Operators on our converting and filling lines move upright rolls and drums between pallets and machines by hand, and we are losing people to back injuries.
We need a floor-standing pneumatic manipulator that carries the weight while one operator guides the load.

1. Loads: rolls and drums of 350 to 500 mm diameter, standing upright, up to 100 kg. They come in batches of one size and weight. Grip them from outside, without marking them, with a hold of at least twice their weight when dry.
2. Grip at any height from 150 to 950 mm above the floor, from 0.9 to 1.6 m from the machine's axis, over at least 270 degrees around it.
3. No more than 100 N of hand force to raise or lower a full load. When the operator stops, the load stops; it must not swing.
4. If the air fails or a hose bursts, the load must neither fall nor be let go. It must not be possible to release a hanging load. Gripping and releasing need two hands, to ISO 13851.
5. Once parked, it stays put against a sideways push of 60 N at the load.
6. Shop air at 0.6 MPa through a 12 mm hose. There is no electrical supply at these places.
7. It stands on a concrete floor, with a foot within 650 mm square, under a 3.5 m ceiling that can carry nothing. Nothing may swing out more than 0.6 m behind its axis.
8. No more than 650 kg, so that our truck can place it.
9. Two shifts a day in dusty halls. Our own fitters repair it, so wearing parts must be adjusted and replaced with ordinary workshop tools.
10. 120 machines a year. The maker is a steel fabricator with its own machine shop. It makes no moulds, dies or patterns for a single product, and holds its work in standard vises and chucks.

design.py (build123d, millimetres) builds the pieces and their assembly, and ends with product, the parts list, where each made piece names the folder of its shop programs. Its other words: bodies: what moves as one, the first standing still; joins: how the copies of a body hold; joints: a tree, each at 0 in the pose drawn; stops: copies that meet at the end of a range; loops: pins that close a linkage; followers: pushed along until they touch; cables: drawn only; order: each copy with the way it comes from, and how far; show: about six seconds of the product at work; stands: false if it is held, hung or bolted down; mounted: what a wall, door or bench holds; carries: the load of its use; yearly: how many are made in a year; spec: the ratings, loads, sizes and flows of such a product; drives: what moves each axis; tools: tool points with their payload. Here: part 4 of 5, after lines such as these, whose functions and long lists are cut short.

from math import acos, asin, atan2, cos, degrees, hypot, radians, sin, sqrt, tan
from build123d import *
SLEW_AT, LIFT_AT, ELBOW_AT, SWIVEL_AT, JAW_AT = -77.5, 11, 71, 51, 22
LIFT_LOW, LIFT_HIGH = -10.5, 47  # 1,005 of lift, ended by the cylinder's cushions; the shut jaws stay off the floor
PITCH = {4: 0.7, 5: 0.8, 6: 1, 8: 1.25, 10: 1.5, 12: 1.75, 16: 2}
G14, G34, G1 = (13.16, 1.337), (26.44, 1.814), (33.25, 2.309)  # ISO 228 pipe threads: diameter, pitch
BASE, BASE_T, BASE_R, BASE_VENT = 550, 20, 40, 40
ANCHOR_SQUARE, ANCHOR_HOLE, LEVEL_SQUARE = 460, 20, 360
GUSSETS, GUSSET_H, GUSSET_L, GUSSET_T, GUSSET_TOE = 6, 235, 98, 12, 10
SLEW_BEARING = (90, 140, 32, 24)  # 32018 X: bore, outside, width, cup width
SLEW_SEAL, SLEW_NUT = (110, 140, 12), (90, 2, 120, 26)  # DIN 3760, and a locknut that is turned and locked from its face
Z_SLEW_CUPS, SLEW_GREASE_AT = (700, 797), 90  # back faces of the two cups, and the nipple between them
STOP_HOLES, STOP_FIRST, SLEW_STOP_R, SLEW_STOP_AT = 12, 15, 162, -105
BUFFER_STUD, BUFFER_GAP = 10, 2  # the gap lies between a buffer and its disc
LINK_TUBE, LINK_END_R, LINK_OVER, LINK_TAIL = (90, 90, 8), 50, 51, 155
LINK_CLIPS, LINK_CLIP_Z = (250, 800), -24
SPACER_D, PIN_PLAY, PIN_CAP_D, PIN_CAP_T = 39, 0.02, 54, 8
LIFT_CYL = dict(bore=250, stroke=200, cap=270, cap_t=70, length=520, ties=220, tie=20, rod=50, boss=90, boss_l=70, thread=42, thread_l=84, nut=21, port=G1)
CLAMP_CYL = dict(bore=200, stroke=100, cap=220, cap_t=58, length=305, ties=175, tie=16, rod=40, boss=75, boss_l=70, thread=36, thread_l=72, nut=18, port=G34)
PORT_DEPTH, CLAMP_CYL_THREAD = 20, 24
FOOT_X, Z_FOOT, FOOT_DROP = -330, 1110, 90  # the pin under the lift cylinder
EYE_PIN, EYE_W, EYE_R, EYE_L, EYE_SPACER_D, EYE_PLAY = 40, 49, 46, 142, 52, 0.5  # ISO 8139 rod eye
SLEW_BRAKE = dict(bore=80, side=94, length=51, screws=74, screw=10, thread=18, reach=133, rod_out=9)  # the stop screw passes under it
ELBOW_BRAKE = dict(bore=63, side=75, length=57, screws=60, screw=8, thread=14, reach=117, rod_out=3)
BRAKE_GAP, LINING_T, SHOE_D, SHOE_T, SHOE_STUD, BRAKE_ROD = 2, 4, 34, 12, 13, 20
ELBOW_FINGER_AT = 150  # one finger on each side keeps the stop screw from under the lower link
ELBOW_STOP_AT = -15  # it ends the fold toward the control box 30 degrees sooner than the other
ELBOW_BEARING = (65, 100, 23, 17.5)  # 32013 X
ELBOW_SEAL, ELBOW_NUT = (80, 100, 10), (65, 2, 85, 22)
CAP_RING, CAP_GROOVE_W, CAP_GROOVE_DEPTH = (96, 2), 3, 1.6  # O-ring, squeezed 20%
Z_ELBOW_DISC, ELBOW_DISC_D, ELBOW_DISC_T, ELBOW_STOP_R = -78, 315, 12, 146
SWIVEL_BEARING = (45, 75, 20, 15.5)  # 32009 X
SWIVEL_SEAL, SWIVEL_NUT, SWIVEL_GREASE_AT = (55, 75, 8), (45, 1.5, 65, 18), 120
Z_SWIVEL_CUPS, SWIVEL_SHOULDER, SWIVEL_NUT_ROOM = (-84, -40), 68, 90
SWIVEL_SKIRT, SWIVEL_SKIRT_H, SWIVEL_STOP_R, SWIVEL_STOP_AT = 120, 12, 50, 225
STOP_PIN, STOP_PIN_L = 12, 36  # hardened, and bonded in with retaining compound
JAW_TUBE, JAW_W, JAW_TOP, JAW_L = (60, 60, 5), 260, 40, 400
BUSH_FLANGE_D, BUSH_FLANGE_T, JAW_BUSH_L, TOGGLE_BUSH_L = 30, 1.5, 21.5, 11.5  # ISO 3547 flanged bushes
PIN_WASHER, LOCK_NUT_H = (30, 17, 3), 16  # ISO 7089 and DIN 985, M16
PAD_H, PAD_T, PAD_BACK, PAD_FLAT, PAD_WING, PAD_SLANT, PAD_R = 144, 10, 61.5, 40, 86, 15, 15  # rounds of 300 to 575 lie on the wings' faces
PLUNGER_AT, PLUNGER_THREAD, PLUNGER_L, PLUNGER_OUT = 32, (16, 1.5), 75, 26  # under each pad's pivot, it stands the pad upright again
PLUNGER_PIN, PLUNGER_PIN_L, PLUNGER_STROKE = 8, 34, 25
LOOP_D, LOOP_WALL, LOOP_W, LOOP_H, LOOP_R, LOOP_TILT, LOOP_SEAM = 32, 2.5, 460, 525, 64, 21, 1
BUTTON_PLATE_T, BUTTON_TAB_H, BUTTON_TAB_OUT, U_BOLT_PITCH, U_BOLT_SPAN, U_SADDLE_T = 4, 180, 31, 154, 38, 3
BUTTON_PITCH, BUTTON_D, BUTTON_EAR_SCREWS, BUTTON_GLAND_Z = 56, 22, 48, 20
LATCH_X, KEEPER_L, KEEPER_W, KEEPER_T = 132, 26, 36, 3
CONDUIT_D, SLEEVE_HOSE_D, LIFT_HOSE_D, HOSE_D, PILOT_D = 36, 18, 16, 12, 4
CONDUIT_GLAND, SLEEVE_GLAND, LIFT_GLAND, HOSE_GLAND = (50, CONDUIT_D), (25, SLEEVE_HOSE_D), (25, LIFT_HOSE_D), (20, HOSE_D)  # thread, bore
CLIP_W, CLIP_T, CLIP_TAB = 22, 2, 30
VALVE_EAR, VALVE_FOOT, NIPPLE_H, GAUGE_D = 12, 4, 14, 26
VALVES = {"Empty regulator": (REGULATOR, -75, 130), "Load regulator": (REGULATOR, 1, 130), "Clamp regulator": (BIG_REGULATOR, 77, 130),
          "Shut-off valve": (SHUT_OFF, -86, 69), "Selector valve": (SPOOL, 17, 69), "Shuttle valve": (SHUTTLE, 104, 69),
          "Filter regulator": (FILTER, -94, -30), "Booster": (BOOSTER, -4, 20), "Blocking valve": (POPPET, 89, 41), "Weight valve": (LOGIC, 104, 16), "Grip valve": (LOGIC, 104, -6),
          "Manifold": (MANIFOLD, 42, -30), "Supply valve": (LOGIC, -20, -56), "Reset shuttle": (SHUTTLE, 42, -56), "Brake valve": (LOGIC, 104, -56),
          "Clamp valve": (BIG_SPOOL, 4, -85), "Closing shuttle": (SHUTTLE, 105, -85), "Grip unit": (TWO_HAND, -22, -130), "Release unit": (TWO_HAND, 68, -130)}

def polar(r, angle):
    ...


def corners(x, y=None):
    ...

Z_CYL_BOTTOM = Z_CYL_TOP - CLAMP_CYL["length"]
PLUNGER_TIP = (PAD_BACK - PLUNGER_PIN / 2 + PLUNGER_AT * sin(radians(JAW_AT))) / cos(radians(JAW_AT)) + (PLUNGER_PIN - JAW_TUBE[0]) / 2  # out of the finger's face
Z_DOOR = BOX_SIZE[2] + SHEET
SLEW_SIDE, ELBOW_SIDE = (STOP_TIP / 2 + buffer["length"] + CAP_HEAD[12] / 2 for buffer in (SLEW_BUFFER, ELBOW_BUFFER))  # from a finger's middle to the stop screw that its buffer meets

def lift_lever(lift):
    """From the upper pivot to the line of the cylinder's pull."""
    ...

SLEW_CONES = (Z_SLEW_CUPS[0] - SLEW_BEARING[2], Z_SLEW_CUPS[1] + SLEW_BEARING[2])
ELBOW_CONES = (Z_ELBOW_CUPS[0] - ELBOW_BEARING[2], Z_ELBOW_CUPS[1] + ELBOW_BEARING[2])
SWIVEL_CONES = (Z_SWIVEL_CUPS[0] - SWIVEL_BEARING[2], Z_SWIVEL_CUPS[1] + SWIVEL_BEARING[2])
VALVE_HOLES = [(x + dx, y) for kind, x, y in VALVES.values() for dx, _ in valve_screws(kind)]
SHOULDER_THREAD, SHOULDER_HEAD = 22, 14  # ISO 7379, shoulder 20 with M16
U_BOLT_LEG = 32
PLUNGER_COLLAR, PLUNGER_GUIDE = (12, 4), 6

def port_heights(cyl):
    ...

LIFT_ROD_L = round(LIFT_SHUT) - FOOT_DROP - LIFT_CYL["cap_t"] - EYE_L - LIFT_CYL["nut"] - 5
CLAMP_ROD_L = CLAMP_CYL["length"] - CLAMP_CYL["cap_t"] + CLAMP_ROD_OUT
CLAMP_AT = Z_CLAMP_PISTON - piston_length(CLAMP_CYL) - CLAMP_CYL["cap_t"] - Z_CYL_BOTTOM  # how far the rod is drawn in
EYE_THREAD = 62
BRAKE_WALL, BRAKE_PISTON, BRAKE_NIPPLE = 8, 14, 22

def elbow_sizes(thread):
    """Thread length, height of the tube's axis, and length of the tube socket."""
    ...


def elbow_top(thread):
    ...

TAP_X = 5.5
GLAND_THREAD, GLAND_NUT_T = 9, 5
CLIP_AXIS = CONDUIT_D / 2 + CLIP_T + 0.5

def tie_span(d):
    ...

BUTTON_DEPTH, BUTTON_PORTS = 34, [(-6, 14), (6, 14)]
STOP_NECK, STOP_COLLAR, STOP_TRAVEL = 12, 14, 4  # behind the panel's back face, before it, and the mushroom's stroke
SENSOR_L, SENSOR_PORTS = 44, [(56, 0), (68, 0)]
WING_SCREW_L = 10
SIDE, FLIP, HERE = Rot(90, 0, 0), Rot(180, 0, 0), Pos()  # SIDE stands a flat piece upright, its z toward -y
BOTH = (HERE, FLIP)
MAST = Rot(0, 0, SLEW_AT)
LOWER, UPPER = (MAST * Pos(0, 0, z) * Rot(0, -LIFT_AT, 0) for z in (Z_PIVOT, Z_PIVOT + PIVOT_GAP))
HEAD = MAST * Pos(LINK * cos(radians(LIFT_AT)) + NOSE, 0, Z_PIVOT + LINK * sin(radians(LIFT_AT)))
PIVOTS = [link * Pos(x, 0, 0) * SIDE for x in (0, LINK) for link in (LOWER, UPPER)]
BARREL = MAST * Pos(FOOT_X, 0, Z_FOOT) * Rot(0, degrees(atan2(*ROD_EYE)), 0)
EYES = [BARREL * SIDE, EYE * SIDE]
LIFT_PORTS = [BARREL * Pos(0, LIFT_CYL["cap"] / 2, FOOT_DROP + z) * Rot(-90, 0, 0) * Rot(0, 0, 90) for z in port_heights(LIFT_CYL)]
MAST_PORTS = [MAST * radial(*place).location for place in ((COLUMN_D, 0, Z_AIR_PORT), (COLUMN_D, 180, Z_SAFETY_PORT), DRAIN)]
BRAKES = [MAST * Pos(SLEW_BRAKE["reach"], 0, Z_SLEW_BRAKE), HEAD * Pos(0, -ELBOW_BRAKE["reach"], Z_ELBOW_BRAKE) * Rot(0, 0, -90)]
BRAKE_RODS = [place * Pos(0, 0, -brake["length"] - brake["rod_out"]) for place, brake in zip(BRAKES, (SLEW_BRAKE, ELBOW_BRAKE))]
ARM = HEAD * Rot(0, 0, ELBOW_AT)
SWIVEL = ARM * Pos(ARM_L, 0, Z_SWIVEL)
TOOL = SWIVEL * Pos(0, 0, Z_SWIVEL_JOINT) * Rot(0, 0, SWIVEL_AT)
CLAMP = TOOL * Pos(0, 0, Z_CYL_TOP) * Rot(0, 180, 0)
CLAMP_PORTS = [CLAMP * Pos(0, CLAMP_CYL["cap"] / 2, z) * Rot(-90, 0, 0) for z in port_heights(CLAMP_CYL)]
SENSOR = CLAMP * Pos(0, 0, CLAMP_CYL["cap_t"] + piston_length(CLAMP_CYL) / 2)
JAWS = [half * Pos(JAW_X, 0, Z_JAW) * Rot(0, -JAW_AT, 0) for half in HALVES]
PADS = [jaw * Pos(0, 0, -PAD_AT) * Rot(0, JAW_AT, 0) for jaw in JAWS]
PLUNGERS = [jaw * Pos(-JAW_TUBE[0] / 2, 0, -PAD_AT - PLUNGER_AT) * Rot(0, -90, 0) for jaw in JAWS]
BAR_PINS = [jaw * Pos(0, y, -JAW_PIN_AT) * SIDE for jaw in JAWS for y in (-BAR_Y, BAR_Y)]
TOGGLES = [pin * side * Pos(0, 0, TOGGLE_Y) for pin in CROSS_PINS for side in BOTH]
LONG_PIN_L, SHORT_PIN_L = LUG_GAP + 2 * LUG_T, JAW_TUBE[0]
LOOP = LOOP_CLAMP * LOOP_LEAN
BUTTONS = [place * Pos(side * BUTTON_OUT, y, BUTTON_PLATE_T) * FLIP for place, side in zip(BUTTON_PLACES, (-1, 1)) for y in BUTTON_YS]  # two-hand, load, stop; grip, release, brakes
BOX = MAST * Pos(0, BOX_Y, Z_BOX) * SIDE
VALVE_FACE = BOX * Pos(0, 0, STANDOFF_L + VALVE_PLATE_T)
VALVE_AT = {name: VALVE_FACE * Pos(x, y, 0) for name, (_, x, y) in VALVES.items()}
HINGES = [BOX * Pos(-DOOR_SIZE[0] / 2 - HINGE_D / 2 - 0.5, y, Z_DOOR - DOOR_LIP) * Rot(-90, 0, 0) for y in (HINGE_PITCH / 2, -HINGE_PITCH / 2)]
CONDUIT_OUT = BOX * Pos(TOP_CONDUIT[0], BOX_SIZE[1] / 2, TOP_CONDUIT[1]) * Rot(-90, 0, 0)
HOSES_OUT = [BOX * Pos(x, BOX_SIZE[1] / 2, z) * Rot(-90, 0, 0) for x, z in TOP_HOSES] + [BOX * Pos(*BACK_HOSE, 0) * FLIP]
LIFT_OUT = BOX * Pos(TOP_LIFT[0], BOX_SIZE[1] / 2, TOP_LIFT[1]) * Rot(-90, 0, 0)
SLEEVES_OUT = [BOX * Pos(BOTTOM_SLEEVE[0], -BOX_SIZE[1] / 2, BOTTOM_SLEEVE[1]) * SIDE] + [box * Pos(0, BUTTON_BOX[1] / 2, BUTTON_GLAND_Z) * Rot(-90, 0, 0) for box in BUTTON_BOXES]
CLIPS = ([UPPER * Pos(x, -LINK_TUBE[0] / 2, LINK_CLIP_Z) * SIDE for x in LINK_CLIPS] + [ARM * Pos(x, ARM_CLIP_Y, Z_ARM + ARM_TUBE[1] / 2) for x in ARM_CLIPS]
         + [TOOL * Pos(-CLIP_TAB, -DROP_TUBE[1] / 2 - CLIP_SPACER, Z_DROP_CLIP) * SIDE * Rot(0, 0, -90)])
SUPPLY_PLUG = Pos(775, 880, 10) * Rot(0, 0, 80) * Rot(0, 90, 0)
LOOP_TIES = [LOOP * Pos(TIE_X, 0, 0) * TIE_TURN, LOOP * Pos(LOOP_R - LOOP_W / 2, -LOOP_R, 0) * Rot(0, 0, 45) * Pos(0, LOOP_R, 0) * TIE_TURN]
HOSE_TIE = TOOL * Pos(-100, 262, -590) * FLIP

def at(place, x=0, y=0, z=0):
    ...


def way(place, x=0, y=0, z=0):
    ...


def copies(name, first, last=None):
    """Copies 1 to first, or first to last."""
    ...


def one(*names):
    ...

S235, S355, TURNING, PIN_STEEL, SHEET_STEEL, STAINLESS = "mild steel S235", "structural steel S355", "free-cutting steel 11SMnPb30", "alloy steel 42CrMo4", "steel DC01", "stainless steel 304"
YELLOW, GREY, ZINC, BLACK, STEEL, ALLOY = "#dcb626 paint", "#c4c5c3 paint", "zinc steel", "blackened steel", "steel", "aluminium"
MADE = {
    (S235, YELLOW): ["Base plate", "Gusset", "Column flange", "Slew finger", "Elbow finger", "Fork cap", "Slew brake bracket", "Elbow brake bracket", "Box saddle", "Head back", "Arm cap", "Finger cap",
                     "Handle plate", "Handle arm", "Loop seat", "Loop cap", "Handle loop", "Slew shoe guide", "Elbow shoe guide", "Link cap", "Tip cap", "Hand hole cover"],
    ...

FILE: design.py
# Screws in tapped holes and plain nuts get thread locker. The handle bolts take 15 N m, the others their usual torque.
SCREWS = {
    "ISO4762 M4x6": ["Button box screw"], "ISO4762 M5x10": ["Valve screw"], "ISO4762 M6x8": ["Box screw"], "ISO4762 M6x10": ["Clip screw", "Cover screw"], "ISO4762 M6x12": ["Plate screw", "Leaf screw"], "ISO4762 M6x20": ["Long clip screw"],
    "ISO4762 M8x10": ["Vent screw"], "ISO4762 M8x30": ["Elbow brake screw"], "ISO4762 M8x40": ["Loop screw"], "ISO4762 M8x50": ["Loop cross screw"], "ISO4762 M10x25": ["Slew brake screw"],
    "ISO4762 M10x35": ["Post screw"], "ISO4762 M10x140": ["Handle bolt"], "ISO7089 M16": ["Pin washer"], "ISO4035 M16x1.5": ["Plunger nut"],
    "ISO4762 M12x30": ["Pin screw", "Elbow stop screw"], "ISO4762 M12x35": ["Slew stop screw"], "ISO4762 M12x40": ["Drop screw"], "ISO4762 M16x35": ["Cylinder screw"], "ISO4762 M16x60": ["Column screw"], "ISO4762 M16x65": ["Fork screw"],
    "ISO10642 M6x20": ["Disc screw"], "ISO10642 M12x50": ["Elbow screw"], "ISO10642 M12x80": ["Elbow bolt"], "ISO4017 M16x45": ["Levelling screw"],
    "ISO4032 M6": ["U-bolt nut"], "ISO4032 M10": ["Handle nut"], "ISO4032 M12": ["Elbow nut", "Swivel nut", "Slew stop nut", "Elbow stop nut"], "ISO4032 M16": ["Levelling nut", "Column nut", "Fork nut"],
    "ISO2338 10x24": ["Column dowel", "Fork dowel"], "STANDOFF M6x12": ["Standoff"], "CLINCH M6": ["Latch nut"],
}


def thread(male, d, pitch, start, end):
    start, end = ([0, 0, p] if isinstance(p, (int, float)) else list(p) for p in (start, end))
    return {"male": male, "d": d, "pitch": pitch, "from": start, "to": end}


def bought(name, finish, material, grams, *threads):
    return {"bought": name, "finish": finish, "material": material, "grams": grams, **({"threads": list(threads)} if threads else {})}


def port_threads(cyl):
    return [thread(False, *cyl["port"], (0, cyl["cap"] / 2, z), (0, cyl["cap"] / 2 - PORT_DEPTH, z)) for z in port_heights(cyl)]


def brake_threads(brake):
    return [thread(False, brake["screw"], PITCH[brake["screw"]], (x, y, 0), (x, y, -brake["thread"])) for x, y in corners(brake["screws"])]


def stem(size):
    return thread(True, *size, 0, -elbow_sizes(size)[0])


LIFT_UNIT = "tie-rod air cylinder ISO 15552, bore 250, stroke 200, low friction, cushioned, with a stop tube of 120, extended rod and swivel foot, 10 bar"
CLAMP_UNIT = "tie-rod air cylinder, bore 200, stroke 100, with a stop tube of 25 and a piston magnet, 10 bar"
BRAKE_UNITS = [f"compact air cylinder with spring return, bore {b['bore']}, 10 bar" for b in (SLEW_BRAKE, ELBOW_BRAKE)]
PLUNGER_UNIT = "long-stroke spring plunger M16 x 1.5 x 75, stroke 25, 60 to 110 N"
STOP_UNIT = "emergency-stop actuator 22 mm with a latching mushroom head of 40, turn to release"
PLASTIC = "black plastic"
GLANDS = {"Conduit": CONDUIT_GLAND, "Sleeve": SLEEVE_GLAND, "Hose": HOSE_GLAND, "Lift": LIFT_GLAND}
BOUGHT = {
    "Floor anchor": bought("wedge anchor M16 with nut and washer", ZINC, STEEL, 120),
    **{f"{joint} {ring}": bought(f"tapered roller bearing {number} X, {b[0]} x {b[1]} x {b[2]}", STEEL, "bearing steel", round(grams * share))
       for joint, number, b, grams in (("Slew", 32018, SLEW_BEARING, 1750), ("Elbow", 32013, ELBOW_BEARING, 630), ("Swivel", 32009, SWIVEL_BEARING, 340)) for ring, share in (("cup", 0.35), ("cone", 0.65))},
    **{f"Pivot {ring} ring": bought("sealed full-complement roller bearing SL04 5006-PP, 30 x 55 x 34", STEEL, "bearing steel", 170) for ring in ("inner", "outer")},
    **{f"{joint} seal": bought("radial shaft seal DIN 3760 A, {} x {} x {}".format(*s), "black rubber", "rubber NBR", g) for joint, s, g in (("Slew", SLEW_SEAL, 110), ("Elbow", ELBOW_SEAL, 45), ("Swivel", SWIVEL_SEAL, 25))},
    **{f"{joint} locknut": bought(f"precision locknut M{n[0]} x {n[1]}, {n[2]} x {n[3]}, with face holes and three axial locking screws", BLACK, STEEL, g, thread(False, n[0], n[1], 0, n[3]))
       for joint, n, g in (("Slew", SLEW_NUT, 930), ("Elbow", ELBOW_NUT, 370), ("Swivel", SWIVEL_NUT, 220))},
    "Grease nipple": bought("grease nipple DIN 71412 A M6", ZINC, STEEL, 3, thread(True, 6, 1, 0, -5.5)),
    "Buffer": bought("polyurethane bump stop 25 x 30 with a steel face and M8 stud, 30 J at 6 kN", "black rubber", "TPE", 32, thread(True, 8, 1.25, 0, -BUFFER_STUD)),
    "Slew buffer": bought("polyurethane bump stop 40 x 50 with a steel face and M8 stud, 80 J at 8 kN", "black rubber", "TPE", 110, thread(True, 8, 1.25, 0, -BUFFER_STUD)),
    "Slew stop spacer": bought("hardened spacer bush 13 x 18 x 12", BLACK, STEEL, 11),
    "Stop spacer": bought("spacer bush 13 x 18 x 6", ZINC, STEEL, 6),
    "Circlip": {**bought("internal circlip DIN 472 55 x 2", BLACK, "spring steel", 9), "flexible": True},
    "Plunger body": bought(PLUNGER_UNIT, BLACK, STEEL, 75, thread(True, *PLUNGER_THREAD, PLUNGER_OUT - PLUNGER_L, PLUNGER_OUT)),
    "Plunger pin": bought(PLUNGER_UNIT, BLACK, STEEL, 15),
    "Stop pin": bought(f"hardened pin {STOP_PIN} g6 x {STOP_PIN_L}", STEEL, "bearing steel", 32),
    "Cap ring": {"bought": "ORING {}x{}".format(*CAP_RING), "finish": "black rubber"},
    **{name: bought("nylon-insert lock nut DIN 985 M16", BLACK, STEEL, 32, thread(False, 16, 2, 0, LOCK_NUT_H)) for name in ("Long pin nut", "Short pin nut")},
    "Swivel bolt": bought("socket cap screw M12 x 80, threaded to the head", BLACK, STEEL, 76, thread(True, 12, 1.75, 0, -80)),
    "Lift cylinder": bought(LIFT_UNIT, ALLOY, ALLOY, 29000, *port_threads(LIFT_CYL)),
    "Lift rod": bought(LIFT_UNIT, "chrome", STEEL, 14500, thread(True, LIFT_CYL["thread"], 2, LIFT_ROD_L, LIFT_ROD_L + LIFT_CYL["thread_l"])),
    "Lift rod nut": bought("thin nut DIN 439 M42 x 2", ZINC, STEEL, 340, thread(False, LIFT_CYL["thread"], 2, 0, LIFT_CYL["nut"])),
    "Rod eye": bought("spherical rod end ISO 8139 M42 x 2, bore 40", ZINC, STEEL, 2400, thread(False, LIFT_CYL["thread"], 2, -EYE_L, EYE_THREAD - EYE_L)),
    "Clamp cylinder": bought(CLAMP_UNIT, ALLOY, ALLOY, 13000, *port_threads(CLAMP_CYL), *[thread(False, 16, 2, (x, y, z), (x, y, z + s * CLAMP_CYL_THREAD)) for x, y in corners(CLAMP_CYL["ties"]) for z, s in ((0, 1), (CLAMP_CYL["length"], -1))]),
    "Clamp rod": bought(CLAMP_UNIT, "chrome", STEEL, 6000, thread(True, CLAMP_CYL["thread"], 2, CLAMP_ROD_L, CLAMP_ROD_L + CLAMP_CYL["thread_l"])),
    "Clamp rod nut": bought("thin nut DIN 439 M36 x 2", ZINC, STEEL, 240, thread(False, CLAMP_CYL["thread"], 2, 0, CLAMP_CYL["nut"])),
    "Slew brake cylinder": bought(BRAKE_UNITS[0], ALLOY, ALLOY, 900, *brake_threads(SLEW_BRAKE)),
    "Slew brake piston": bought(BRAKE_UNITS[0], "chrome", STEEL, 260, thread(False, 10, 1.5, 0, SHOE_STUD + 3)),
    "Elbow brake cylinder": bought(BRAKE_UNITS[1], "#26282a paint", ALLOY, 600, *brake_threads(ELBOW_BRAKE)),
    "Elbow brake piston": bought(BRAKE_UNITS[1], "chrome", STEEL, 200, thread(False, 10, 1.5, 0, SHOE_STUD + 3)),
    "Brake lining": bought("holding-brake lining disc 34 x 4, friction 0.5", "dark grey plastic", "phenolic laminate", 8),
    "Swivel leaf": bought("leaf spring 44 x 57 x 2 with a slotted foot, bent to drawing and hardened", BLACK, "spring steel", 53),
    "Swivel lining": bought("brake lining block 40 x 24 x 8, hollowed to a radius of 65, friction 0.5", "dark grey plastic", "phenolic laminate", 9),
    "Air fuse": bought("hose-break valve, banjo G1 for 16 tube", "nickel", "brass", 260, stem(G1)),
    "Clamp elbow": bought("swivel push-in elbow G3/4 for 12 tube, with a tap for 4 tube", "nickel", "brass", 130, stem(G34)),
    "Holding valve": bought("pilot-operated check valve with manual override, banjo G3/4 for 12 tube, with a tap for 4 tube on the hose side", "nickel", "brass", 210, stem(G34)),
    "Reservoir elbow": bought("swivel push-in elbow G1/4 for 12 tube", "brass", "brass", 35, stem(G14)),
    "Silencer": bought("sintered silencer G1", "bronze", "bronze", 110, stem(G1)),
    "Drain cock": bought("drain cock G1/4", "brass", "brass", 25, stem(G14)),
    "Safety valve": bought("safety valve G1/4, set to 0.8 MPa", "brass", "brass", 55, stem(G14)),
    "Supply plug": bought("coupling plug ISO 6150 B for 12 tube", "nickel", STEEL, 60),
    "Filter regulator": bought("filter regulator G3/8 with gauge and check valve, 5 micron, 0.05 to 0.7 MPa", "light grey plastic", ALLOY, 660),
    "Shut-off valve": bought("lockable 3/2 shut-off and exhaust valve G3/8, with silencer", "#c0281e paint", ALLOY, 210),
    **{name: bought("precision regulator G1/4 with gauge, 0.01 to 0.4 MPa", "dark grey plastic", ALLOY, 420) for name in ("Empty regulator", "Load regulator")},
    "Clamp regulator": bought("regulator G3/8 with gauge and locking knob, 0.05 to 0.5 MPa", "dark grey plastic", ALLOY, 420),
    "Booster": bought("air-piloted volume booster G1/2, 1 to 1, sensing at its own outlet, with throttles in its supply and its exhaust", ALLOY, ALLOY, 640),
    **{name: bought("shuttle valve M5", ALLOY, ALLOY, 40) for name in ("Shuttle valve", "Closing shuttle", "Reset shuttle")},
    **{name: bought("two-hand control block ISO 13851 type IIIA, 0.5 s", ALLOY, ALLOY, 300) for name in ("Grip unit", "Release unit")},
    "Blocking valve": bought("air-piloted 2/2 blocking valve G1/2, normally shut, with manual override and a tap on the cylinder's side", ALLOY, ALLOY, 210),
    "Selector valve": bought("air-piloted 3/2 memory valve G1/8, reset dominant, with silencer", ALLOY, ALLOY, 190),
    "Clamp valve": bought("air-piloted 5/3 spool valve G3/8, spring centred, closed centre, with a feed throttle and silencers", ALLOY, ALLOY, 400),
    "Brake valve": bought("air-piloted 3/2 valve M5, normally open, with silencer", ALLOY, ALLOY, 50),
    **{name: bought(f"adjustable pressure-sensing 3/2 valve M5, normally {rest}, 0.1 to 0.6 MPa", ALLOY, ALLOY, 60) for name, rest in (("Weight valve", "open"), ("Grip valve", "open"), ("Supply valve", "shut"))},
    "Manifold": bought("air manifold with gauge, 9 push-in ports", "#2a55a5 paint", ALLOY, 240),
    "Button valve": bought("3/2 push-button air valve, 22 mm", "#1f8a3c plastic", "zinc", 95, thread(True, BUTTON_D, 1, 0, 12)),
    "Stop valve": bought("3/2 air valve for a 22 mm panel actuator, normally open", PLASTIC, "zinc", 80, thread(False, BUTTON_D, 1, 0, -STOP_NECK)),
    "Stop collar": bought(STOP_UNIT, PLASTIC, "PA6", 15, thread(True, BUTTON_D, 1, -STOP_NECK, BUTTON_PLATE_T)),
    "Stop button": bought(STOP_UNIT, "#c0281e plastic", "PA6", 20),
    "Brake switch": bought("3/2 air valve with a latching knob, 22 mm", PLASTIC, "zinc", 100, thread(True, BUTTON_D, 1, 0, 12)),
    "Part sensor": bought("pneumatic proximity switch for a piston magnet, normally open, with its tie-rod clip", PLASTIC, "PA6", 60),
    "Button bezel": bought("bezel nut M22 x 1", "chrome", "zinc", 15, thread(False, BUTTON_D, 1, 0, 9)),
    **{f"{name} gland": bought(f"hose gland M{g[0]} x 1.5 for {g[1]}", PLASTIC, "PA6", g[0], thread(True, g[0], 1.5, 0, -GLAND_THREAD)) for name, g in GLANDS.items()},
    **{f"{name} gland nut": bought(f"gland nut M{g[0]} x 1.5", PLASTIC, "PA6", g[0] // 5, thread(False, g[0], 1.5, 0, GLAND_NUT_T)) for name, g in GLANDS.items()},
    "Clip spacer": bought("spacer bush 6.6 x 15 x 10", ZINC, STEEL, 11),
    **{name: {**bought("cable tie 5 x 200", "white plastic", "PA6", 1), "flexible": True} for name in ("Loop tie", "Hose tie")},
    "Conduit clip": bought("P-clip for conduit 36", "stainless steel", STAINLESS, 60),
    **{name: bought("weld-on lift-off hinge 60", GREY, S235, 20) for name in ("Hinge pin half", "Hinge eye half")},
    "Wing screw": bought("wing knob screw M6 x 10", PLASTIC, "PA6", 18, thread(True, 6, 1, 0, -WING_SCREW_L)),
    **{name: bought(f"shoulder screw ISO 7379 20 x {n} M16", BLACK, STEEL, round(100 + 2.4 * n), thread(True, 16, 2, -n, -n - SHOULDER_THREAD)) for name, n in (("Long pin", LONG_PIN_L), ("Short pin", SHORT_PIN_L))},
    **{name: bought(f"flanged dry bush ISO 3547, steel backed and PTFE lined, 20 x 23 x {n}", "bronze", STEEL, round(4 + 0.8 * n)) for name, n in (("Jaw bush", JAW_BUSH_L), ("Toggle bush", TOGGLE_BUSH_L))},
    "U-bolt saddle": bought("saddle for tube 32, holes 38 apart", "stainless steel", STAINLESS, 28),
    "U-bolt": bought("U-bolt M6 for tube 32", "stainless steel", STAINLESS, 26, *[thread(True, 6, 1, (x, 0, 8), (x, 0, U_BOLT_LEG)) for x in (U_BOLT_SPAN / 2, -U_BOLT_SPAN / 2)]),
}
PIECES = {**{name: {"folder": name.lower().replace(" ", "_"), "material": material, "finish": finish} for (material, finish), names in MADE.items() for name in names},
          **{name: {"bought": size, "finish": ZINC if name in ("Standoff", "Latch nut", "U-bolt nut", "Button box screw") else BLACK} for size, names in SCREWS.items() for name in names}, **BOUGHT}
PIECES["Base plate"]["threads"] = [thread(False, 16, 2, (x, y, 0), (x, y, BASE_T)) for x, y in corners(LEVEL_SQUARE)]
PIECES["Brake shoe"]["threads"] = [thread(True, 10, 1.5, SHOE_T + 3, SHOE_T + SHOE_STUD)]
for name, (d, pitch, _, width), face, toward in (("Slew", SLEW_NUT, SLEW_CONES[0], -1), ("Elbow", ELBOW_NUT, ELBOW_CONES[1], 1), ("Swivel", SWIVEL_NUT, SWIVEL_CONES[1], 1)):
    PIECES[f"{name} spindle"]["threads"] = [thread(True, d, pitch, face - 2 * toward, face + toward * (width + 4))]


# ---------------------------------------------------------------- bodies; pivots 1 and 2 are on the fork, 3 and 4 on the head, the lower link's first
def pair(name, k):
    return copies(name, 2 * k - 1, 2 * k)


def pin_set(k):
    return [f"Pivot pin-{k}", f"Inner spacer-{k}", *pair("Pivot inner ring", k), *pair("Outer spacer", k), *pair("Pin cap", k), *pair("Pin screw", k)]


def eye_set(k):
    return [f"Cylinder pin-{k}", *pair("Eye spacer", k), *pair("Pin cap", k + 4), *pair("Pin screw", k + 4)]


def boss_set(k):
    return [f"Pivot boss-{k}", *pair("Circlip", k), *pair("Pivot outer ring", k)]


def clip_set(first, last):
    return copies("Conduit clip", first, last) + copies("Clip screw", first, last)


def pinned(kind, *numbers):
    return [f"{kind} pin{nut}-{k}" for k in numbers for nut in ("", " nut")]


def jaw_frame(k):
    return [f"Left side bar-{k}", f"Right side bar-{k}", *pair("Cross bar", k), f"Jaw tongue-{k}", f"Jaw finger-{k}", f"Finger cap-{k}", *pair("Jaw boss", k), *copies("Bar sleeve", 4 * k - 3, 4 * k)]


CONTROLS = [*copies("Button valve", 2), "Stop valve-1", *copies("Button valve", 3, 4), "Brake switch-1"]
BEZELS = [*copies("Button bezel", 2), "Stop collar-1", *copies("Button bezel", 3, 5)]
BODIES = {
    "pedestal": one("Base plate"),
    "mast": [*one("Slew spindle", "Slew locknut", "Mast tube", "Slew finger", "Fork cap", "Slew brake bracket", "Slew shoe guide", "Slew brake cylinder", "Reservoir elbow", "Safety valve", "Drain cock", "Control box", "Latch keeper", "Latch nut", "Valve plate",
                  "Conduit gland", "Conduit gland nut", "Sleeve gland", "Sleeve gland nut", "Lift gland", "Lift gland nut", *VALVES), *copies("Hose gland", 3), *copies("Hose gland nut", 3),
             *[c for name in ("Slew cone", "Mast plate", "Fork dowel", "Fork cheek", "Cylinder bracket", "Box saddle", "Hinge pin half", "Slew buffer") for c in copies(name, 2)],
             *[c for name in ("Fork screw", "Fork nut", "Slew brake screw", "Box screw", "Standoff", "Plate screw") for c in copies(name, 4)],
             *copies("Valve screw", len(VALVE_HOLES)), *pin_set(1), *pin_set(2), *eye_set(1)],
    "door": ["Box door-1", *copies("Hinge eye half", 2)],
    "wing screw": one("Wing screw"),
    "slew brake": one("Slew brake piston", "Brake shoe", "Brake lining"),
    "upper link": ["Upper link-1", "Link cap-3", *copies("Lever plate", 2), *boss_set(2), *boss_set(4), *eye_set(2), *clip_set(1, 2)],
    "lower link": ["Lower link-1", *copies("Link cap", 2), *boss_set(1), *boss_set(3)],
    "lift barrel": one("Lift cylinder", "Silencer", "Air fuse"),
    "lift rod": one("Lift rod", "Lift rod nut", "Rod eye"),
    "head": [*one("Head housing", "Head back", "Head cap", "Cap ring", "Elbow brake bracket", "Elbow shoe guide", "Elbow brake cylinder", "Elbow seal"), "Grease nipple-2", *copies("Buffer", 2),
             *copies("Elbow finger", 2), *copies("Head ear", 2), *copies("Elbow cup", 2), *copies("Elbow brake screw", 4), *pin_set(3), *pin_set(4)],
    "elbow brake": ["Elbow brake piston-1", "Brake shoe-2", "Brake lining-2"],
    "outer arm": [*one("Elbow spindle", "Elbow locknut", "Elbow hub", "Elbow disc", "Elbow flange", "Arm tube", "Arm cap", "Tip boss", "Tip cap", "Tip flange", "Swivel housing", "Swivel seal", "Stop pin"),
                  *one("Elbow stop screw", "Elbow stop nut"), "Stop spacer-1", "Grease nipple-3", *clip_set(3, 4),
                  *[c for name in ("Elbow cone", "Elbow screw", "Swivel cup") for c in copies(name, 2)], *[c for name in ("Elbow bolt", "Elbow nut", "Swivel bolt", "Swivel nut") for c in copies(name, 6)]],
    "tool": [*one("Swivel spindle", "Swivel locknut", "Swivel hub", "Drop flange", "Drop tube", "Top plate", "Bottom plate", "Clamp cylinder", "Holding valve", "Part sensor", "Handle arm", "Loop seat", "Loop cap", "Handle loop", "Hose tie"),
             "Stop pin-2", "Clamp elbow-1", "Conduit clip-5", "Clip spacer-1", "Long clip screw-1", *copies("Sleeve gland", 2, 3), *copies("Sleeve gland nut", 2, 3), *pinned("Long", 1, 3),
             *[c for name in ("Swivel cone", "Swivel leaf", "Swivel lining", "Handle plate", "Loop cross screw", "Button plate", "Button box", "Loop tie") for c in copies(name, 2)],
             *[c for name in ("Leaf screw", "Drop screw", "Jaw lug", "Post", "Handle bolt", "Handle nut", "Loop screw", "U-bolt", "U-bolt saddle") for c in copies(name, 4)],
             *CONTROLS, *BEZELS,
             *[c for name in ("Post screw", "Cylinder screw", "Button box screw", "U-bolt nut") for c in copies(name, 8)]],
    "stop button": one("Stop button"),
    "crosshead": [*one("Clamp rod", "Clamp rod nut", "Crosshead"), *pinned("Short", 5, 6), *copies("Pin washer", 2)],
    **{f"jaw {k}": [*jaw_frame(k), *copies("Jaw bush", 4 * k - 3, 4 * k), *pinned("Short", 2 * k - 1, 2 * k), f"Vent screw-{k}", f"Plunger body-{k}", f"Plunger nut-{k}"] for k in (1, 2)},
    **{f"plunger {k}": [f"Plunger pin-{k}"] for k in (1, 2)},
    **{f"toggle {k}": [f"Toggle link-{k}", *pair("Toggle bush", k)] for k in (1, 2, 3, 4)},
    **{f"pad {k}": [f"Pad-{k}", f"Pad facing-{k}", *pair("Wing facing", k), *pair("Pad lug", k), *pinned("Long", 2 * k)] for k in (1, 2)},
}


def joined(how, piece, *others):
    return [[piece, other, how] for other in others]


# The mast stands on its spindle's foot with a full-penetration bevel weld, backed by the pilot and ground flush; it is proof-tested at 1.2 MPa.
# The other welds are MAG fillets, but TIG for the control box's keeper and hinges. Bearing seats near a weld are bored after it.
# The cones slide on their spindles, and the locknuts set the preload. The tapered bearings are packed with grease when they are fitted.
JOINS = [
    *joined("weld", "Pedestal tube-1", "Base plate-1", "Column flange-1", *copies("Gusset", GUSSETS)), *joined("weld", "Base plate-1", *copies("Gusset", GUSSETS)),
    *joined("weld", "Slew housing-1", "Column flange-2"), *joined("weld", "Slew spindle-1", "Mast tube-1", "Slew finger-1", "Slew shoe guide-1"),
    *joined("weld", "Mast tube-1", "Mast plate-1", "Slew brake bracket-1", *copies("Cylinder bracket", 2), *copies("Box saddle", 2)),
    *[j for cheek in copies("Fork cheek", 2) for j in joined("weld", cheek, "Mast plate-2", "Fork cap-1")],
    *joined("weld", "Lower link-1", "Pivot boss-1", "Pivot boss-3", *copies("Link cap", 2)), *joined("weld", "Upper link-1", "Pivot boss-2", "Pivot boss-4", "Link cap-3", *copies("Lever plate", 2)),
    *joined("weld", "Head housing-1", "Head back-1", "Elbow brake bracket-1", "Elbow shoe guide-1", *copies("Elbow finger", 2), *copies("Head ear", 2)), *joined("weld", "Head back-1", *copies("Head ear", 2)),
    *joined("weld", "Arm tube-1", "Elbow flange-1", "Tip flange-1", "Arm cap-1", "Tip boss-1"), *joined("weld", "Tip boss-1", "Tip flange-1", "Tip cap-1"),
    *joined("weld", "Drop tube-1", "Drop flange-1", "Top plate-1"), *joined("weld", "Bottom plate-1", *copies("Jaw lug", 4)),
    *[j for k in (1, 2) for j in (*joined("weld", f"Left side bar-{k}", *pair("Cross bar", k), *pair("Bar sleeve", 2 * k - 1)), *joined("weld", f"Right side bar-{k}", *pair("Cross bar", k), *pair("Bar sleeve", 2 * k)),
                                  *joined("weld", f"Jaw tongue-{k}", f"Cross bar-{2 * k - 1}", f"Jaw boss-{2 * k - 1}"), *joined("weld", f"Jaw finger-{k}", f"Cross bar-{2 * k}", f"Jaw boss-{2 * k}", f"Finger cap-{k}"),
                                  *joined("weld", f"Pad-{k}", *pair("Pad lug", k)))],
    *joined("weld", "Handle arm-1", "Handle plate-2", "Loop seat-1"), *joined("clamp", "Handle loop-1", "Loop seat-1", "Loop cap-1"), *joined("clamp", "Part sensor-1", "Clamp cylinder-1"),
    *joined("tie", "Handle loop-1", *copies("Loop tie", 2)),
    *joined("weld", "Control box-1", "Latch keeper-1", *copies("Hinge pin half", 2)), *joined("weld", "Box door-1", *copies("Hinge eye half", 2)), *joined("press", "Control box-1", *copies("Standoff", 4)),
    *[j for joint, housing in (("Slew", "Slew"), ("Elbow", "Head"), ("Swivel", "Swivel")) for j in joined("press", f"{housing} housing-1", f"{joint} seal-1", *copies(f"{joint} cup", 2))],
    *[j for k in (1, 2, 3, 4) for j in (*joined("snap", f"Pivot boss-{k}", *pair("Circlip", k)), *joined("press", f"Pivot boss-{k}", *pair("Pivot outer ring", k)),
                                        *joined("press", f"Jaw boss-{k}", *pair("Jaw bush", k)), *joined("press", f"Toggle link-{k}", *pair("Toggle bush", k)))],
    *joined("press", "Elbow hub-1", "Elbow spindle-1"), *joined("press", "Swivel hub-1", "Swivel spindle-1"), *joined("glue", "Swivel hub-1", "Stop pin-2"), *joined("glue", "Swivel housing-1", "Stop pin-1"),
    # The O-ring is stretched into the cap's groove and holds it by its squeeze in the bore
    *joined("snap", "Cap ring-1", "Head cap-1"), *joined("press", "Cap ring-1", "Head housing-1"), *joined("press", "Latch keeper-1", "Latch nut-1"),
    *joined("press", "Column flange-1", "Column dowel-1"), *joined("press", "Mast plate-1", *copies("Fork dowel", 2)),
    *[[f"Brake shoe-{k}", f"Brake lining-{k}", "glue"] for k in (1, 2)],
    *[[f"Swivel leaf-{k}", f"Swivel lining-{k}", "glue"] for k in (1, 2)],
    *[j for k in (1, 2) for j in joined("glue", f"Pad-{k}", f"Pad facing-{k}", *pair("Wing facing", k))],
]


# ---------------------------------------------------------------- joints
def joint(name, kind, on, moves, place, axis, **more):
    return {"name": name, "type": kind, "on": on, "moves": moves, "at": at(place), "axis": way(place, *axis), **more}


def pin_loop(first, second, place):
    return {"between": [first, second], "at": at(place), "axis": way(place, z=1)}


def finger_angle(side, radius):
    """From a stop finger's middle to the middle of the stop screw that its buffer meets."""
    return degrees(asin(side / radius))


def pad_stop(out, along):
    """The tilt at which the pad's back meets a point that lies out from the finger's axis and along it from the pivot."""
    return degrees(asin(PAD_BACK / hypot(out, along)) - atan2(out, along))


X, Y, Z, MINUS_X, MINUS_Y, MINUS_Z = (1, 0, 0), (0, 1, 0), (0, 0, 1), (-1, 0, 0), (0, -1, 0), (0, 0, -1)
SLEW_TO_STOP = (SLEW_STOP_AT - SLEW_AT - 180) % 360
SLEW_RANGE = [round(SLEW_TO_STOP - 360 + finger_angle(SLEW_SIDE, SLEW_STOP_R), 2), round(SLEW_TO_STOP - finger_angle(SLEW_SIDE, SLEW_STOP_R), 2)]
ELBOW_RANGE = [round(side * (ELBOW_FINGER_AT - finger_angle(ELBOW_SIDE, ELBOW_STOP_R)) - ELBOW_STOP_AT - ELBOW_AT, 2) for side in (-1, 1)]
PIN_ANGLE = 2 * degrees(asin((STOP_PIN - PIN_PLAY) / 2 / SWIVEL_STOP_R))
SWIVEL_RANGE = [round(SWIVEL_STOP_AT - SWIVEL_AT - 360 + PIN_ANGLE, 2), round(SWIVEL_STOP_AT - SWIVEL_AT - PIN_ANGLE, 2)]
PAD_RANGE = [round(JAW_AT - pad_stop(JAW_TUBE[0] / 2, sqrt(PAD_BACK ** 2 + (PAD_H / 2) ** 2 - (JAW_TUBE[0] / 2) ** 2)), 2),
             round(JAW_AT + pad_stop(JAW_TUBE[0] / 2 + PLUNGER_OUT, PLUNGER_AT + PLUNGER_THREAD[0] / 2), 2)]
CLAMP_RANGE = [round(end - CLAMP_AT, 2) for end in (0, CLAMP_CYL["stroke"])]
PLUNGER_SPARE = PLUNGER_OUT - PLUNGER_GUIDE - PLUNGER_COLLAR[1] + PLUNGER_PIN_L - PLUNGER_TIP
PLUNGER_RANGE = [round(PLUNGER_SPARE - PLUNGER_STROKE, 2), round(PLUNGER_SPARE, 2)]
UNSCREWED, DOOR_OPEN = 360 * WING_SCREW_L / PITCH[6], 214  # the door folds back as far as the lift cylinder
JOINTS = [
    joint("slew", "hinge", "pedestal", "mast", Pos(0, 0, Z_SLEW_CUPS[1]), Z, range=SLEW_RANGE),
    joint("lift", "hinge", "mast", "upper link", PIVOTS[1], Z, range=[LIFT_LOW - LIFT_AT, LIFT_HIGH - LIFT_AT]),
    joint("lower pivot", "hinge", "mast", "lower link", PIVOTS[0], Z),
    joint("head pivot", "hinge", "upper link", "head", PIVOTS[3], Z),
    joint("cylinder foot", "hinge", "mast", "lift barrel", EYES[0], Z),
    joint("lift stroke", "slide", "lift barrel", "lift rod", BARREL * Pos(0, 0, FOOT_DROP + LIFT_CYL["length"]), Z),
    joint("elbow", "hinge", "head", "outer arm", HEAD, Z, range=ELBOW_RANGE),
    joint("swivel", "hinge", "outer arm", "tool", SWIVEL * Pos(0, 0, Z_SWIVEL_CUPS[0]), Z, range=SWIVEL_RANGE),
    joint("clamp", "slide", "tool", "crosshead", TOOL * Pos(0, 0, Z_CYL_BOTTOM), Z, range=CLAMP_RANGE),
    *[joint(f"jaw pivot {k}", "hinge", "tool", f"jaw {k}", JAWS[k - 1], Y) for k in (1, 2)],
    *[joint(f"toggle pin {k}", "hinge", "crosshead", f"toggle {k}", TOGGLES[k - 1], Z) for k in (1, 2, 3, 4)],
    *[joint(f"pad tilt {k}", "hinge", f"jaw {k}", f"pad {k}", PADS[k - 1], MINUS_Y, range=PAD_RANGE) for k in (1, 2)],
    *[joint(f"plunger travel {k}", "slide", f"jaw {k}", f"plunger {k}", PLUNGERS[k - 1], Z, range=PLUNGER_RANGE) for k in (1, 2)],
    *[joint(f"{name} braking", "slide", on, f"{name} brake", place, MINUS_Z, range=[0, BRAKE_GAP]) for name, on, place in (("slew", "mast", BRAKE_RODS[0]), ("elbow", "head", BRAKE_RODS[1]))],
    joint("stop push", "slide", "tool", "stop button", BUTTONS[2], MINUS_Z, range=[0, STOP_TRAVEL], holds_by=one("Stop collar", "Stop button")),
    joint("door screw", "screw", "mast", "wing screw", BOX * Pos(LATCH_X, 0, Z_DOOR), Z, pitch=PITCH[6], range=[0, UNSCREWED], comes_out=True),
    joint("door", "hinge", "mast", "door", HINGES[0], MINUS_Z, range=[0, DOOR_OPEN], after={"door screw": UNSCREWED}, lifts_off=True, holds_by="hand"),
]
LOOPS = [pin_loop("lower link", "head", PIVOTS[2]), pin_loop("lift rod", "upper link", EYES[1]), *[pin_loop(f"toggle {k}", f"jaw {(k + 1) // 2}", BAR_PINS[k - 1]) for k in (1, 2, 3, 4)]]
FOLLOWERS = [{"joint": f"plunger travel {k}", "between": [f"Plunger pin-{k}", f"Pad-{k}"], "toward": 1} for k in (1, 2)]
STOPS = [{"joint": name, "at": end, "between": list(between)} for name, ends, pairs in (
    ("slew", SLEW_RANGE, [(buffer, "Slew stop screw-1") for buffer in copies("Slew buffer", 2)]), ("elbow", ELBOW_RANGE, [("Elbow stop screw-1", buffer) for buffer in copies("Buffer", 2)]),
    ("swivel", SWIVEL_RANGE, [("Stop pin-2", "Stop pin-1")] * 2),
    *[(f"pad tilt {k}", PAD_RANGE, [(f"Pad-{k}", f"Jaw finger-{k}"), (f"Pad-{k}", f"Plunger body-{k}")]) for k in (1, 2)]) for end, between in zip(ends, pairs)]

SUPPLY, SUPPLY_MOST, SAFETY, LIFT_MOST, CLAMP_MOST = 0.6, 0.7, 0.8, 0.4, 0.5  # MPa; the last two are all that the regulators give


def pull(bore, rod, pressure):
    return pressure * 0.785 * (bore ** 2 - rod ** 2)


def drive(name, by, bore, rod, lever, speed, pressures=(SUPPLY, SUPPLY_MOST)):
    rated, peak = (round(pull(bore, rod, pressure) * lever) for pressure in pressures)
    return {"joint": name, "by": by, "rated": rated, "peak": peak, "speed": speed}


# Slew, elbow and swivel are pushed by hand. The lift's figures are for a level arm; its lever shortens with the load's, so it lifts 130 kg at most at any height.
# With 100 kg it balances within 47 N over its whole travel, and each kPa of seal friction adds 9 N at the handle.
# The brakes hold 190 and 104 N m, which is 88 N at full reach and 113 N on the outer arm. The swivel's linings hold 19.5 N m.
DRIVES = [drive("lift", one("Lift cylinder", "Lift rod"), LIFT_CYL["bore"], LIFT_CYL["rod"], lift_lever(0) / 1000, 15, [LIFT_MOST] * 2),
          drive("clamp", one("Clamp cylinder", "Clamp rod"), CLAMP_CYL["bore"], CLAMP_CYL["rod"], 1, 70, [CLAMP_MOST] * 2),
          *[drive(f"{name.lower()} braking", one(f"{name} brake cylinder", f"{name} brake piston"), brake["bore"], 0, 0.95, 20) for name, brake in (("Slew", SLEW_BRAKE), ("Elbow", ELBOW_BRAKE))]]

# ---------------------------------------------------------------- air
# One supply and no electrics: shop air at 0.6 MPa, from the plug through the 12 hose, the filter regulator with its check valve and the lockable
# shut-off valve to the manifold and the mast (reservoir). The shut-off valve vents both; the overrides of blocking and holding valve bleed the cylinders.
# Run line: the supply valve passes air while there is over 0.5 MPa ahead of the check valve, and the stop button passes it on. It feeds all other
# buttons, holds the blocking valve open and, through the knob, holds the brakes off. So a stop or a weak supply shuts the lift cylinder off, centres
# the clamp valve of an empty clamp and sets both brakes from the reservoir. The air fuse holds the arm if the lift hose bursts.
# Lift: the empty regulator (0.26 MPa), or the load regulator (0.365 MPa for 100 kg) that the selector feeds, passes the shuttle valve and pilots the
# booster, which fills the rod side through a 16 hose. Its throttles keep rising and sinking to 0.3 m/s, after a jump of 0.2 m if a load is lost.
# Clamp: its regulator is set for 1.9 kN a pad, which holds 2.4 times 100 kg: 0.46 MPa on a round of 300, 0.31 on 440, 0.17 on 575.
# Left box: two-hand, load, stop. Right box: grip, release, brakes. Grip and release each work through a two-hand block, and the jaws move only while
# both buttons are held. The holding valve, piloted from the opening port, keeps the grip if a hose bursts.
# The grip valve holds the selector at "empty" until the closing line is within a tenth of its set pressure. Behind the feed throttle that is only so
# once the jaws have stalled, and the part sensor cuts the signal if they have shut on nothing. So load needs a grip, and a lost grip unloads at once.
# While the selector is at "load", it keeps the closing line fed. Release first resets it; a hanging load then sinks, and the weight valve (0.275 MPa)
# lets the jaws open only when it is set down. A load under 15 kg is too light for that valve to feel.
# The conduit carries two 12 hoses to the clamp cylinder and eight 4 tubes to the handle and the part sensor.
# Where one line feeds two, its push-in Y piece is left out
def hose(d, finish, *legs):
    """Legs of (body, place, points); a point may end in its direction, else it follows its neighbours."""
    marks = [(body, at(place, *p[:3]), way(place, *p[3]) if len(p) > 3 else None) for body, place, points in legs for p in points]
    spots = [Vector(*p) for _, p, _ in marks]
    steps = [(b - a).normalized() for a, b in zip(spots, spots[1:])]
    return {"d": d, "finish": finish, "through": [[body, p, given or [round(v, 4) for v in (a + b).normalized()]] for (body, p, given), a, b in zip(marks, steps[:1] + steps, steps + steps[-1:])]}


def through(body, gland, sense, inside=15, outside=40):
    """Out of a box through a gland (sense 1), or into it (-1)."""
    return body, gland, [(0, 0, z, (0, 0, sense)) for z in (-inside, outside)][::sense]


def clipped(body, k):
    return body, CLIPS[k], [(x, CLIP_TAB, CLIP_AXIS, X) for x in (-CLIP_W / 2, CLIP_W / 2)]


def tied(place, x):
    return "tool", place, [(x, 0, 0, Z)]


def port(name, key, sense, rise=0):
    """Out of a valve's port (sense 1), or into it (-1)."""
    kind = VALVES[name][0]
    top = kind["size"][2] + NIPPLE_H
    return "mast", VALVE_AT[name], [(*kind["ports"][key][:2], z, (0, 0, sense)) for z in ([top - 6, top + rise] if rise else [top - 6])][::sense]


def tube(name, key):
    return VALVES[name][0]["ports"][key][2]


def into(body, elbow, size):
    _, high, out = elbow_sizes(size)
    return body, elbow, [(out, 0, high, MINUS_X)]


def at_tap(k, x, sense):
    """Out of a tap on the elbow in the clamp cylinder's port k (sense 1), or into it (-1)."""
    return "tool", CLAMP_PORTS[k], [(x, 0, elbow_top(G34) + z, (0, 0, sense)) for z in (NIPPLE_H - 6, NIPPLE_H + 2)][::sense]


def jumper(start, end, height):
    """A tube that arches over the valves from one port to another."""
    a, b = ([VALVES[name][i + 1] + VALVES[name][0]["ports"][key][i] for i in (0, 1)] for name, key in (start, end))
    rises = [max(10, height - hypot(b[0] - a[0], b[1] - a[1]) / 2 - VALVES[name][0]["size"][2] - NIPPLE_H) for name, _ in (start, end)]
    crown = ((a[0] + b[0]) / 2, (a[1] + b[1]) / 2, height, (b[0] - a[0], b[1] - a[1], 0))
    return hose(tube(*start), TUBE, port(*start, 1, rises[0]), ("mast", VALVE_FACE, [crown]), port(*end, -1, rises[1]))


def to_gland(start, gland, *points):
    return hose(tube(*start), TUBE, port(*start, 1, 10), ("mast", VALVE_FACE, points), ("mast", gland, [(0, 0, -15, Z)]))


def to_sensor(k):
    x, z = SENSOR_PORTS[k]
    return "tool", SENSOR, [(-x, CLAMP_CYL["cap"] / 2 + y, z, MINUS_Y) for y in (15, -6)]


def to_button(k, x, y):
    """Inside a button box, from its gland to a port of control k."""
    return hose(PILOT_D, TUBE, ("tool", SLEEVES_OUT[1 + k // 3], [(0, 0, -15, MINUS_Z)]), ("tool", BUTTONS[k], [(x, y - 15, -BUTTON_DEPTH - 14, Y), (x, y, 2 - BUTTON_DEPTH, Z)]))


RUBBER, BLUE, TUBE = "black rubber", "#1f3f8f plastic", "#2f7fd0 plastic"
FORK_OF_HOSES = (-150, -40, -408, (-0.5, 0.8, -0.2))
LIFT_RUN = [(-100, -215, 1905), (-190, -150, 1900), (-340, -170, 1850), (-490, -80, 1760), (-510, 60, 1620), (-440, 150, 1520)]
COIL = [(410 + polar(r, a)[0], 510 + 1.5 * polar(r, a)[1], z) for r, z in ((155, 6), (140, 19), (125, 32)) for a in range(-45, -405, -45)]
SLACK = [(x, y, BASE_T + HOSE_D / 2 + 1) for x, y in ((110, 262), (-60, 262), (-204, 204), (-268, 70), (-268, -70), (-204, -204), (-80, -258), (66, -284), (103, -230), (59, -178), (-60, -192),
                                                  (-138, -138), (-198, 0), (-138, 138), (0, 198), (90, 215))]  # laid round the gussets, it pays out as the mast slews
CABLES = [
    hose(HOSE_D, BLUE, ("pedestal", SUPPLY_PLUG, [(0, 0, 0, MINUS_Z)]), ("pedestal", HERE, [(735, 690, 6), (650, 525, 6), (585, 420, 6), *COIL, (490, 370, 44), (370, 300, 44), (240, 275, 38), SLACK[0]])),
    hose(HOSE_D, RUBBER, ("pedestal", HERE, [*SLACK, (180, 275, 50), (258, 375, 62), (250, 440, 115), (190, 375, 200), (130, 290, 330), (112, 255, 480), (140, 245, 740)]),
         ("mast", MAST, [(-150, 215, 960), (-130, 185, 1130), (-120, 150, 1280), (-100, 112, 1440), (-85, 80, 1640), (-108, 15, 1770), (-154, -89, 1864), (-128, -163, 1894)]), through("mast", HOSES_OUT[1], -1)),
    hose(LIFT_HOSE_D, RUBBER, through("mast", LIFT_OUT, 1), ("mast", MAST, LIFT_RUN), ("lift barrel", LIFT_PORTS[1], [(150, 20, 35)]), into("lift barrel", LIFT_PORTS[1], G1)),
    hose(HOSE_D, RUBBER, through("mast", HOSES_OUT[2], 1), ("mast", MAST, [(125, -40, 1775), (125, 8, 1700)]), into("mast", MAST_PORTS[0], G14)),
    hose(SLEEVE_HOSE_D, RUBBER, through("mast", SLEEVES_OUT[0], 1), ("mast", MAST, [(80, -262, 1265), (100, -312, 1100), (120, -288, 966), (132, -200, 903)]),
         ("mast", BRAKES[0], [(0, -SLEW_BRAKE["side"] / 2 - BRAKE_NIPPLE, -SLEW_BRAKE["length"] / 2, Y)])),
    hose(HOSE_D, RUBBER, through("mast", HOSES_OUT[0], 1), ("mast", MAST, [(25, -318, 1884), (80, -365, 1860), (130, -400, 1828), (178, -378, 1836), (165, -310, 1868), (105, -245, 1915), (35, -205, 1990),
                                                                           (-40, -178, 2130), (-30, -149, 2270), (80, -108, 2312)]),
         ("upper link", UPPER, [(x, -LINK_TUBE[0] / 2 - 2 * CLIP_AXIS - HOSE_D / 2, 0, X) for x in LINK_CLIPS]),  # tied to the conduit's clips
         ("head", HEAD, [(-230, -150, 40), (-140, -135, -20)]), ("head", BRAKES[1], [(0, -ELBOW_BRAKE["side"] / 2 - BRAKE_NIPPLE, -ELBOW_BRAKE["length"] / 2, Y)])),
    hose(CONDUIT_D, RUBBER, through("mast", CONDUIT_OUT, 1), ("mast", MAST, [(35, -181, 1974), (-36, -140, 2115), (-13, -125, 2246), (79, -95, 2312)]), clipped("upper link", 0), clipped("upper link", 1),
         ("head", HEAD, [(-276, -87, 175), (-188, -119, 141), (-130, -141, 30), (-130, -150, -89), (-121, -149, -206), (-47, -132, -310), (51, -95, -329)]),
         ("outer arm", ARM, [(-8, -129, -290), (48, -134, -219), (118, -73, -139), (186, -7, -109)]), clipped("outer arm", 2), ("outer arm", ARM, [(500, 18, -111)]), clipped("outer arm", 3),
         ("outer arm", ARM, [(887, -14, -73), (960, -108, -68), (975, -195, -124), (949, -233, -235), (938, -201, -330)]),
         ("tool", TOOL, [(-86, -110, -5), (-14, -86, -92)]), clipped("tool", 4), ("tool", TOOL, [(-5, -88, -235), (-25, -102, -292), (-59, -105, -340), (-106, -85, -384), FORK_OF_HOSES])),
    hose(SLEEVE_HOSE_D, RUBBER, ("tool", TOOL, [FORK_OF_HOSES, (-188, 45, -383), (-188, 133, -343), (-194, 224, -375), (-180, 256, -445), (-128, 260, -518)]), tied(HOSE_TIE, 0),
         ("tool", TOOL, [(-126, 268, -698), (-128, 204, -752)]), into("tool", CLAMP_PORTS[1], G34)),
    hose(SLEEVE_HOSE_D, RUBBER, ("tool", TOOL, [FORK_OF_HOSES, (-183, 56, -389), (-188, 158, -391), (-168, 215, -450), (-108, 248, -520)]), tied(HOSE_TIE, tie_span(SLEEVE_HOSE_D + 0.6)),
         ("tool", TOOL, [(-58, 280, -668), (-29, 240, -722), (-43, 171, -702), (-122, 149, -597), (-104, 147, -534)]), into("tool", CLAMP_PORTS[0], G34)),
    hose(SLEEVE_HOSE_D, RUBBER, ("tool", TOOL, [FORK_OF_HOSES, (-116, 111, -429), (-66, 232, -475), (-58, 335, -505)]), *[tied(place, tie_span(LOOP_D)) for place in LOOP_TIES],
         ("tool", LOOP, [(-217, -69, 31), (-158, -137, 62)]), through("tool", SLEEVES_OUT[1], -1, outside=26)),
    hose(SLEEVE_HOSE_D, RUBBER, ("tool", TOOL, [FORK_OF_HOSES, (-94, 121, -444), (-18, 210, -480), (60, 320, -520), (120, 400, -590)]), through("tool", SLEEVES_OUT[2], -1)),
    hose(PILOT_D, RUBBER, at_tap(0, -TAP_X, 1), ("tool", CLAMP, [(-TAP_X, 192, 52, Z), (-TAP_X, 192, CLAMP_CYL["length"] - 52, Z)]), at_tap(1, -TAP_X, -1)),
    hose(PILOT_D, RUBBER, at_tap(1, TAP_X, 1), ("tool", CLAMP, [(0, 200, 250), (-30, 195, 170), (-52, 160, 112)]), to_sensor(0)),
    hose(PILOT_D, RUBBER, ("tool", TOOL, [FORK_OF_HOSES, (-96, 80, -440), (-20, 165, -468), (60, 172, -520)]), to_sensor(1)),
    *[to_button(k, *place) for k in range(len(CONTROLS)) for place in BUTTON_PORTS],
    to_gland(("Filter regulator", "in"), HOSES_OUT[1], (-124, 0, 128), (-130, 95, 85)),
    to_gland(("Manifold", 2), HOSES_OUT[2], (48, 10, 128), (116, 125, 108)),
    to_gland(("Blocking valve", "out"), LIFT_OUT, (60, 50, 125), (-25, 95, 112)),
    to_gland(("Brake valve", "out"), SLEEVES_OUT[0], (108, -80, 78), (82, -135, 66)),
    to_gland(("Brake valve", "out"), HOSES_OUT[0], (95, -25, 120), (10, 90, 140)),
    *[to_gland((name, key), CONDUIT_OUT, (x, y, z), (40, 120, 88)) for name, key, x, y, z in (
        ("Clamp valve", "closing", 0, -30, 125), ("Clamp valve", "opening", 32, -30, 125), ("Supply valve", "out", 0, -20, 110), ("Blocking valve", "pilot", 70, 60, 92), ("Brake valve", "pilot", 90, -20, 110),
        ("Grip valve", "pilot", 90, 20, 100), ("Selector valve", "load", 48, 85, 85), ("Grip unit", "left", -20, -80, 130), ("Release unit", "left", 54, -80, 130), ("Grip unit", "right", 0, -80, 120),
        ("Release unit", "right", 72, -80, 120))],
    *[jumper(*ends) for ends in (
        (("Filter regulator", "out"), ("Shut-off valve", "in"), 150), (("Shut-off valve", "out"), ("Manifold", 0), 132), (("Filter regulator", "supply"), ("Supply valve", "pilot"), 125),
        (("Manifold", 1), ("Supply valve", "in"), 70), (("Manifold", 8), ("Brake valve", "in"), 70),
        (("Manifold", 3), ("Empty regulator", "in"), 135), (("Empty regulator", "out"), ("Shuttle valve", "left"), 120), (("Manifold", 5), ("Selector valve", "in"), 110),
        (("Selector valve", "out"), ("Load regulator", "in"), 86), (("Load regulator", "out"), ("Shuttle valve", "right"), 105), (("Shuttle valve", "out"), ("Booster", "pilot"), 118),
        (("Manifold", 6), ("Booster", "in"), 130), (("Booster", "out"), ("Blocking valve", "in"), 150), (("Blocking valve", "tap"), ("Weight valve", "pilot"), 82),
        (("Manifold", 4), ("Clamp regulator", "in"), 140), (("Clamp regulator", "out"), ("Clamp valve", "in"), 165),
        (("Grip unit", "out"), ("Closing shuttle", "left"), 115), (("Selector valve", "out"), ("Closing shuttle", "right"), 150), (("Closing shuttle", "out"), ("Clamp valve", "close"), 130),
        (("Release unit", "out"), ("Weight valve", "in"), 120), (("Weight valve", "out"), ("Clamp valve", "open"), 115),
        (("Manifold", 7), ("Grip valve", "in"), 68), (("Grip valve", "out"), ("Reset shuttle", "right"), 90), (("Release unit", "out"), ("Reset shuttle", "left"), 105),
        (("Reset shuttle", "out"), ("Selector valve", "empty"), 145))],
]


# ---------------------------------------------------------------- order of assembly
def put(names, place=None, source=None, travel=0):
    names = [names] if isinstance(names, str) else names
    return {"put": names, **({"from": way(place, *source), "travel": travel} if source else {})}


def along(name, place, *moves):
    return {"put": [name], "path": [[round(v, 3) for v in (place * Pos(*move)).position - place.position] for move in moves]}


def singly(names, place, source, travel):
    return [put(name, place, source, travel) for name in names]


def group(name, first, *steps):
    return {"group": name, "steps": [put(first), *steps]}


def each(name, places, source, travel, first=1):
    return [put(f"{name}-{first + k}", place, source, travel) for k, place in enumerate(places)]


def bearings(name, place, travel, near):
    """Both cups are pressed in; the cone next to the seal is laid in its cup, and the seal keeps it there."""
    sources = {1: MINUS_Z, 2: Z}
    return [*[put(f"{name} cup-{k}", place, source, travel) for k, source in sources.items()], put(f"{name} cone-{near}", place, sources[near], travel), put(f"{name} seal-1", place, sources[near], 30)]


def both(name, k, place, travel):
    return each(name, [place * side for side in BOTH], Z, travel, 2 * k - 1)


def pivot_bearings(k):
    place = PIVOTS[k - 1]
    rings = [[f"Pivot outer ring-{n}", f"Pivot inner ring-{n}"] for n in (2 * k - 1, 2 * k)]
    return [*both("Circlip", k, place, 30), put(rings[0], place, Z, 30), put(f"Inner spacer-{k}", place, MINUS_Z, 100), put(rings[1], place, MINUS_Z, 30)]


def pivot_pinning(k):
    pivot = PIVOTS[k - 1]
    return [*both("Outer spacer", k, pivot, 30), put(f"Pivot pin-{k}", pivot, MINUS_Z, 170), *both("Pin cap", k, pivot, 20), *both("Pin screw", k, pivot, 40)]


def eye_pinning(k):
    eye = EYES[k - 1]
    return [put(pair("Eye spacer", k), MAST, MINUS_X, 100), put(f"Cylinder pin-{k}", eye, MINUS_Z, 130), *both("Pin cap", k + 4, eye, 20), *both("Pin screw", k + 4, eye, 40)]
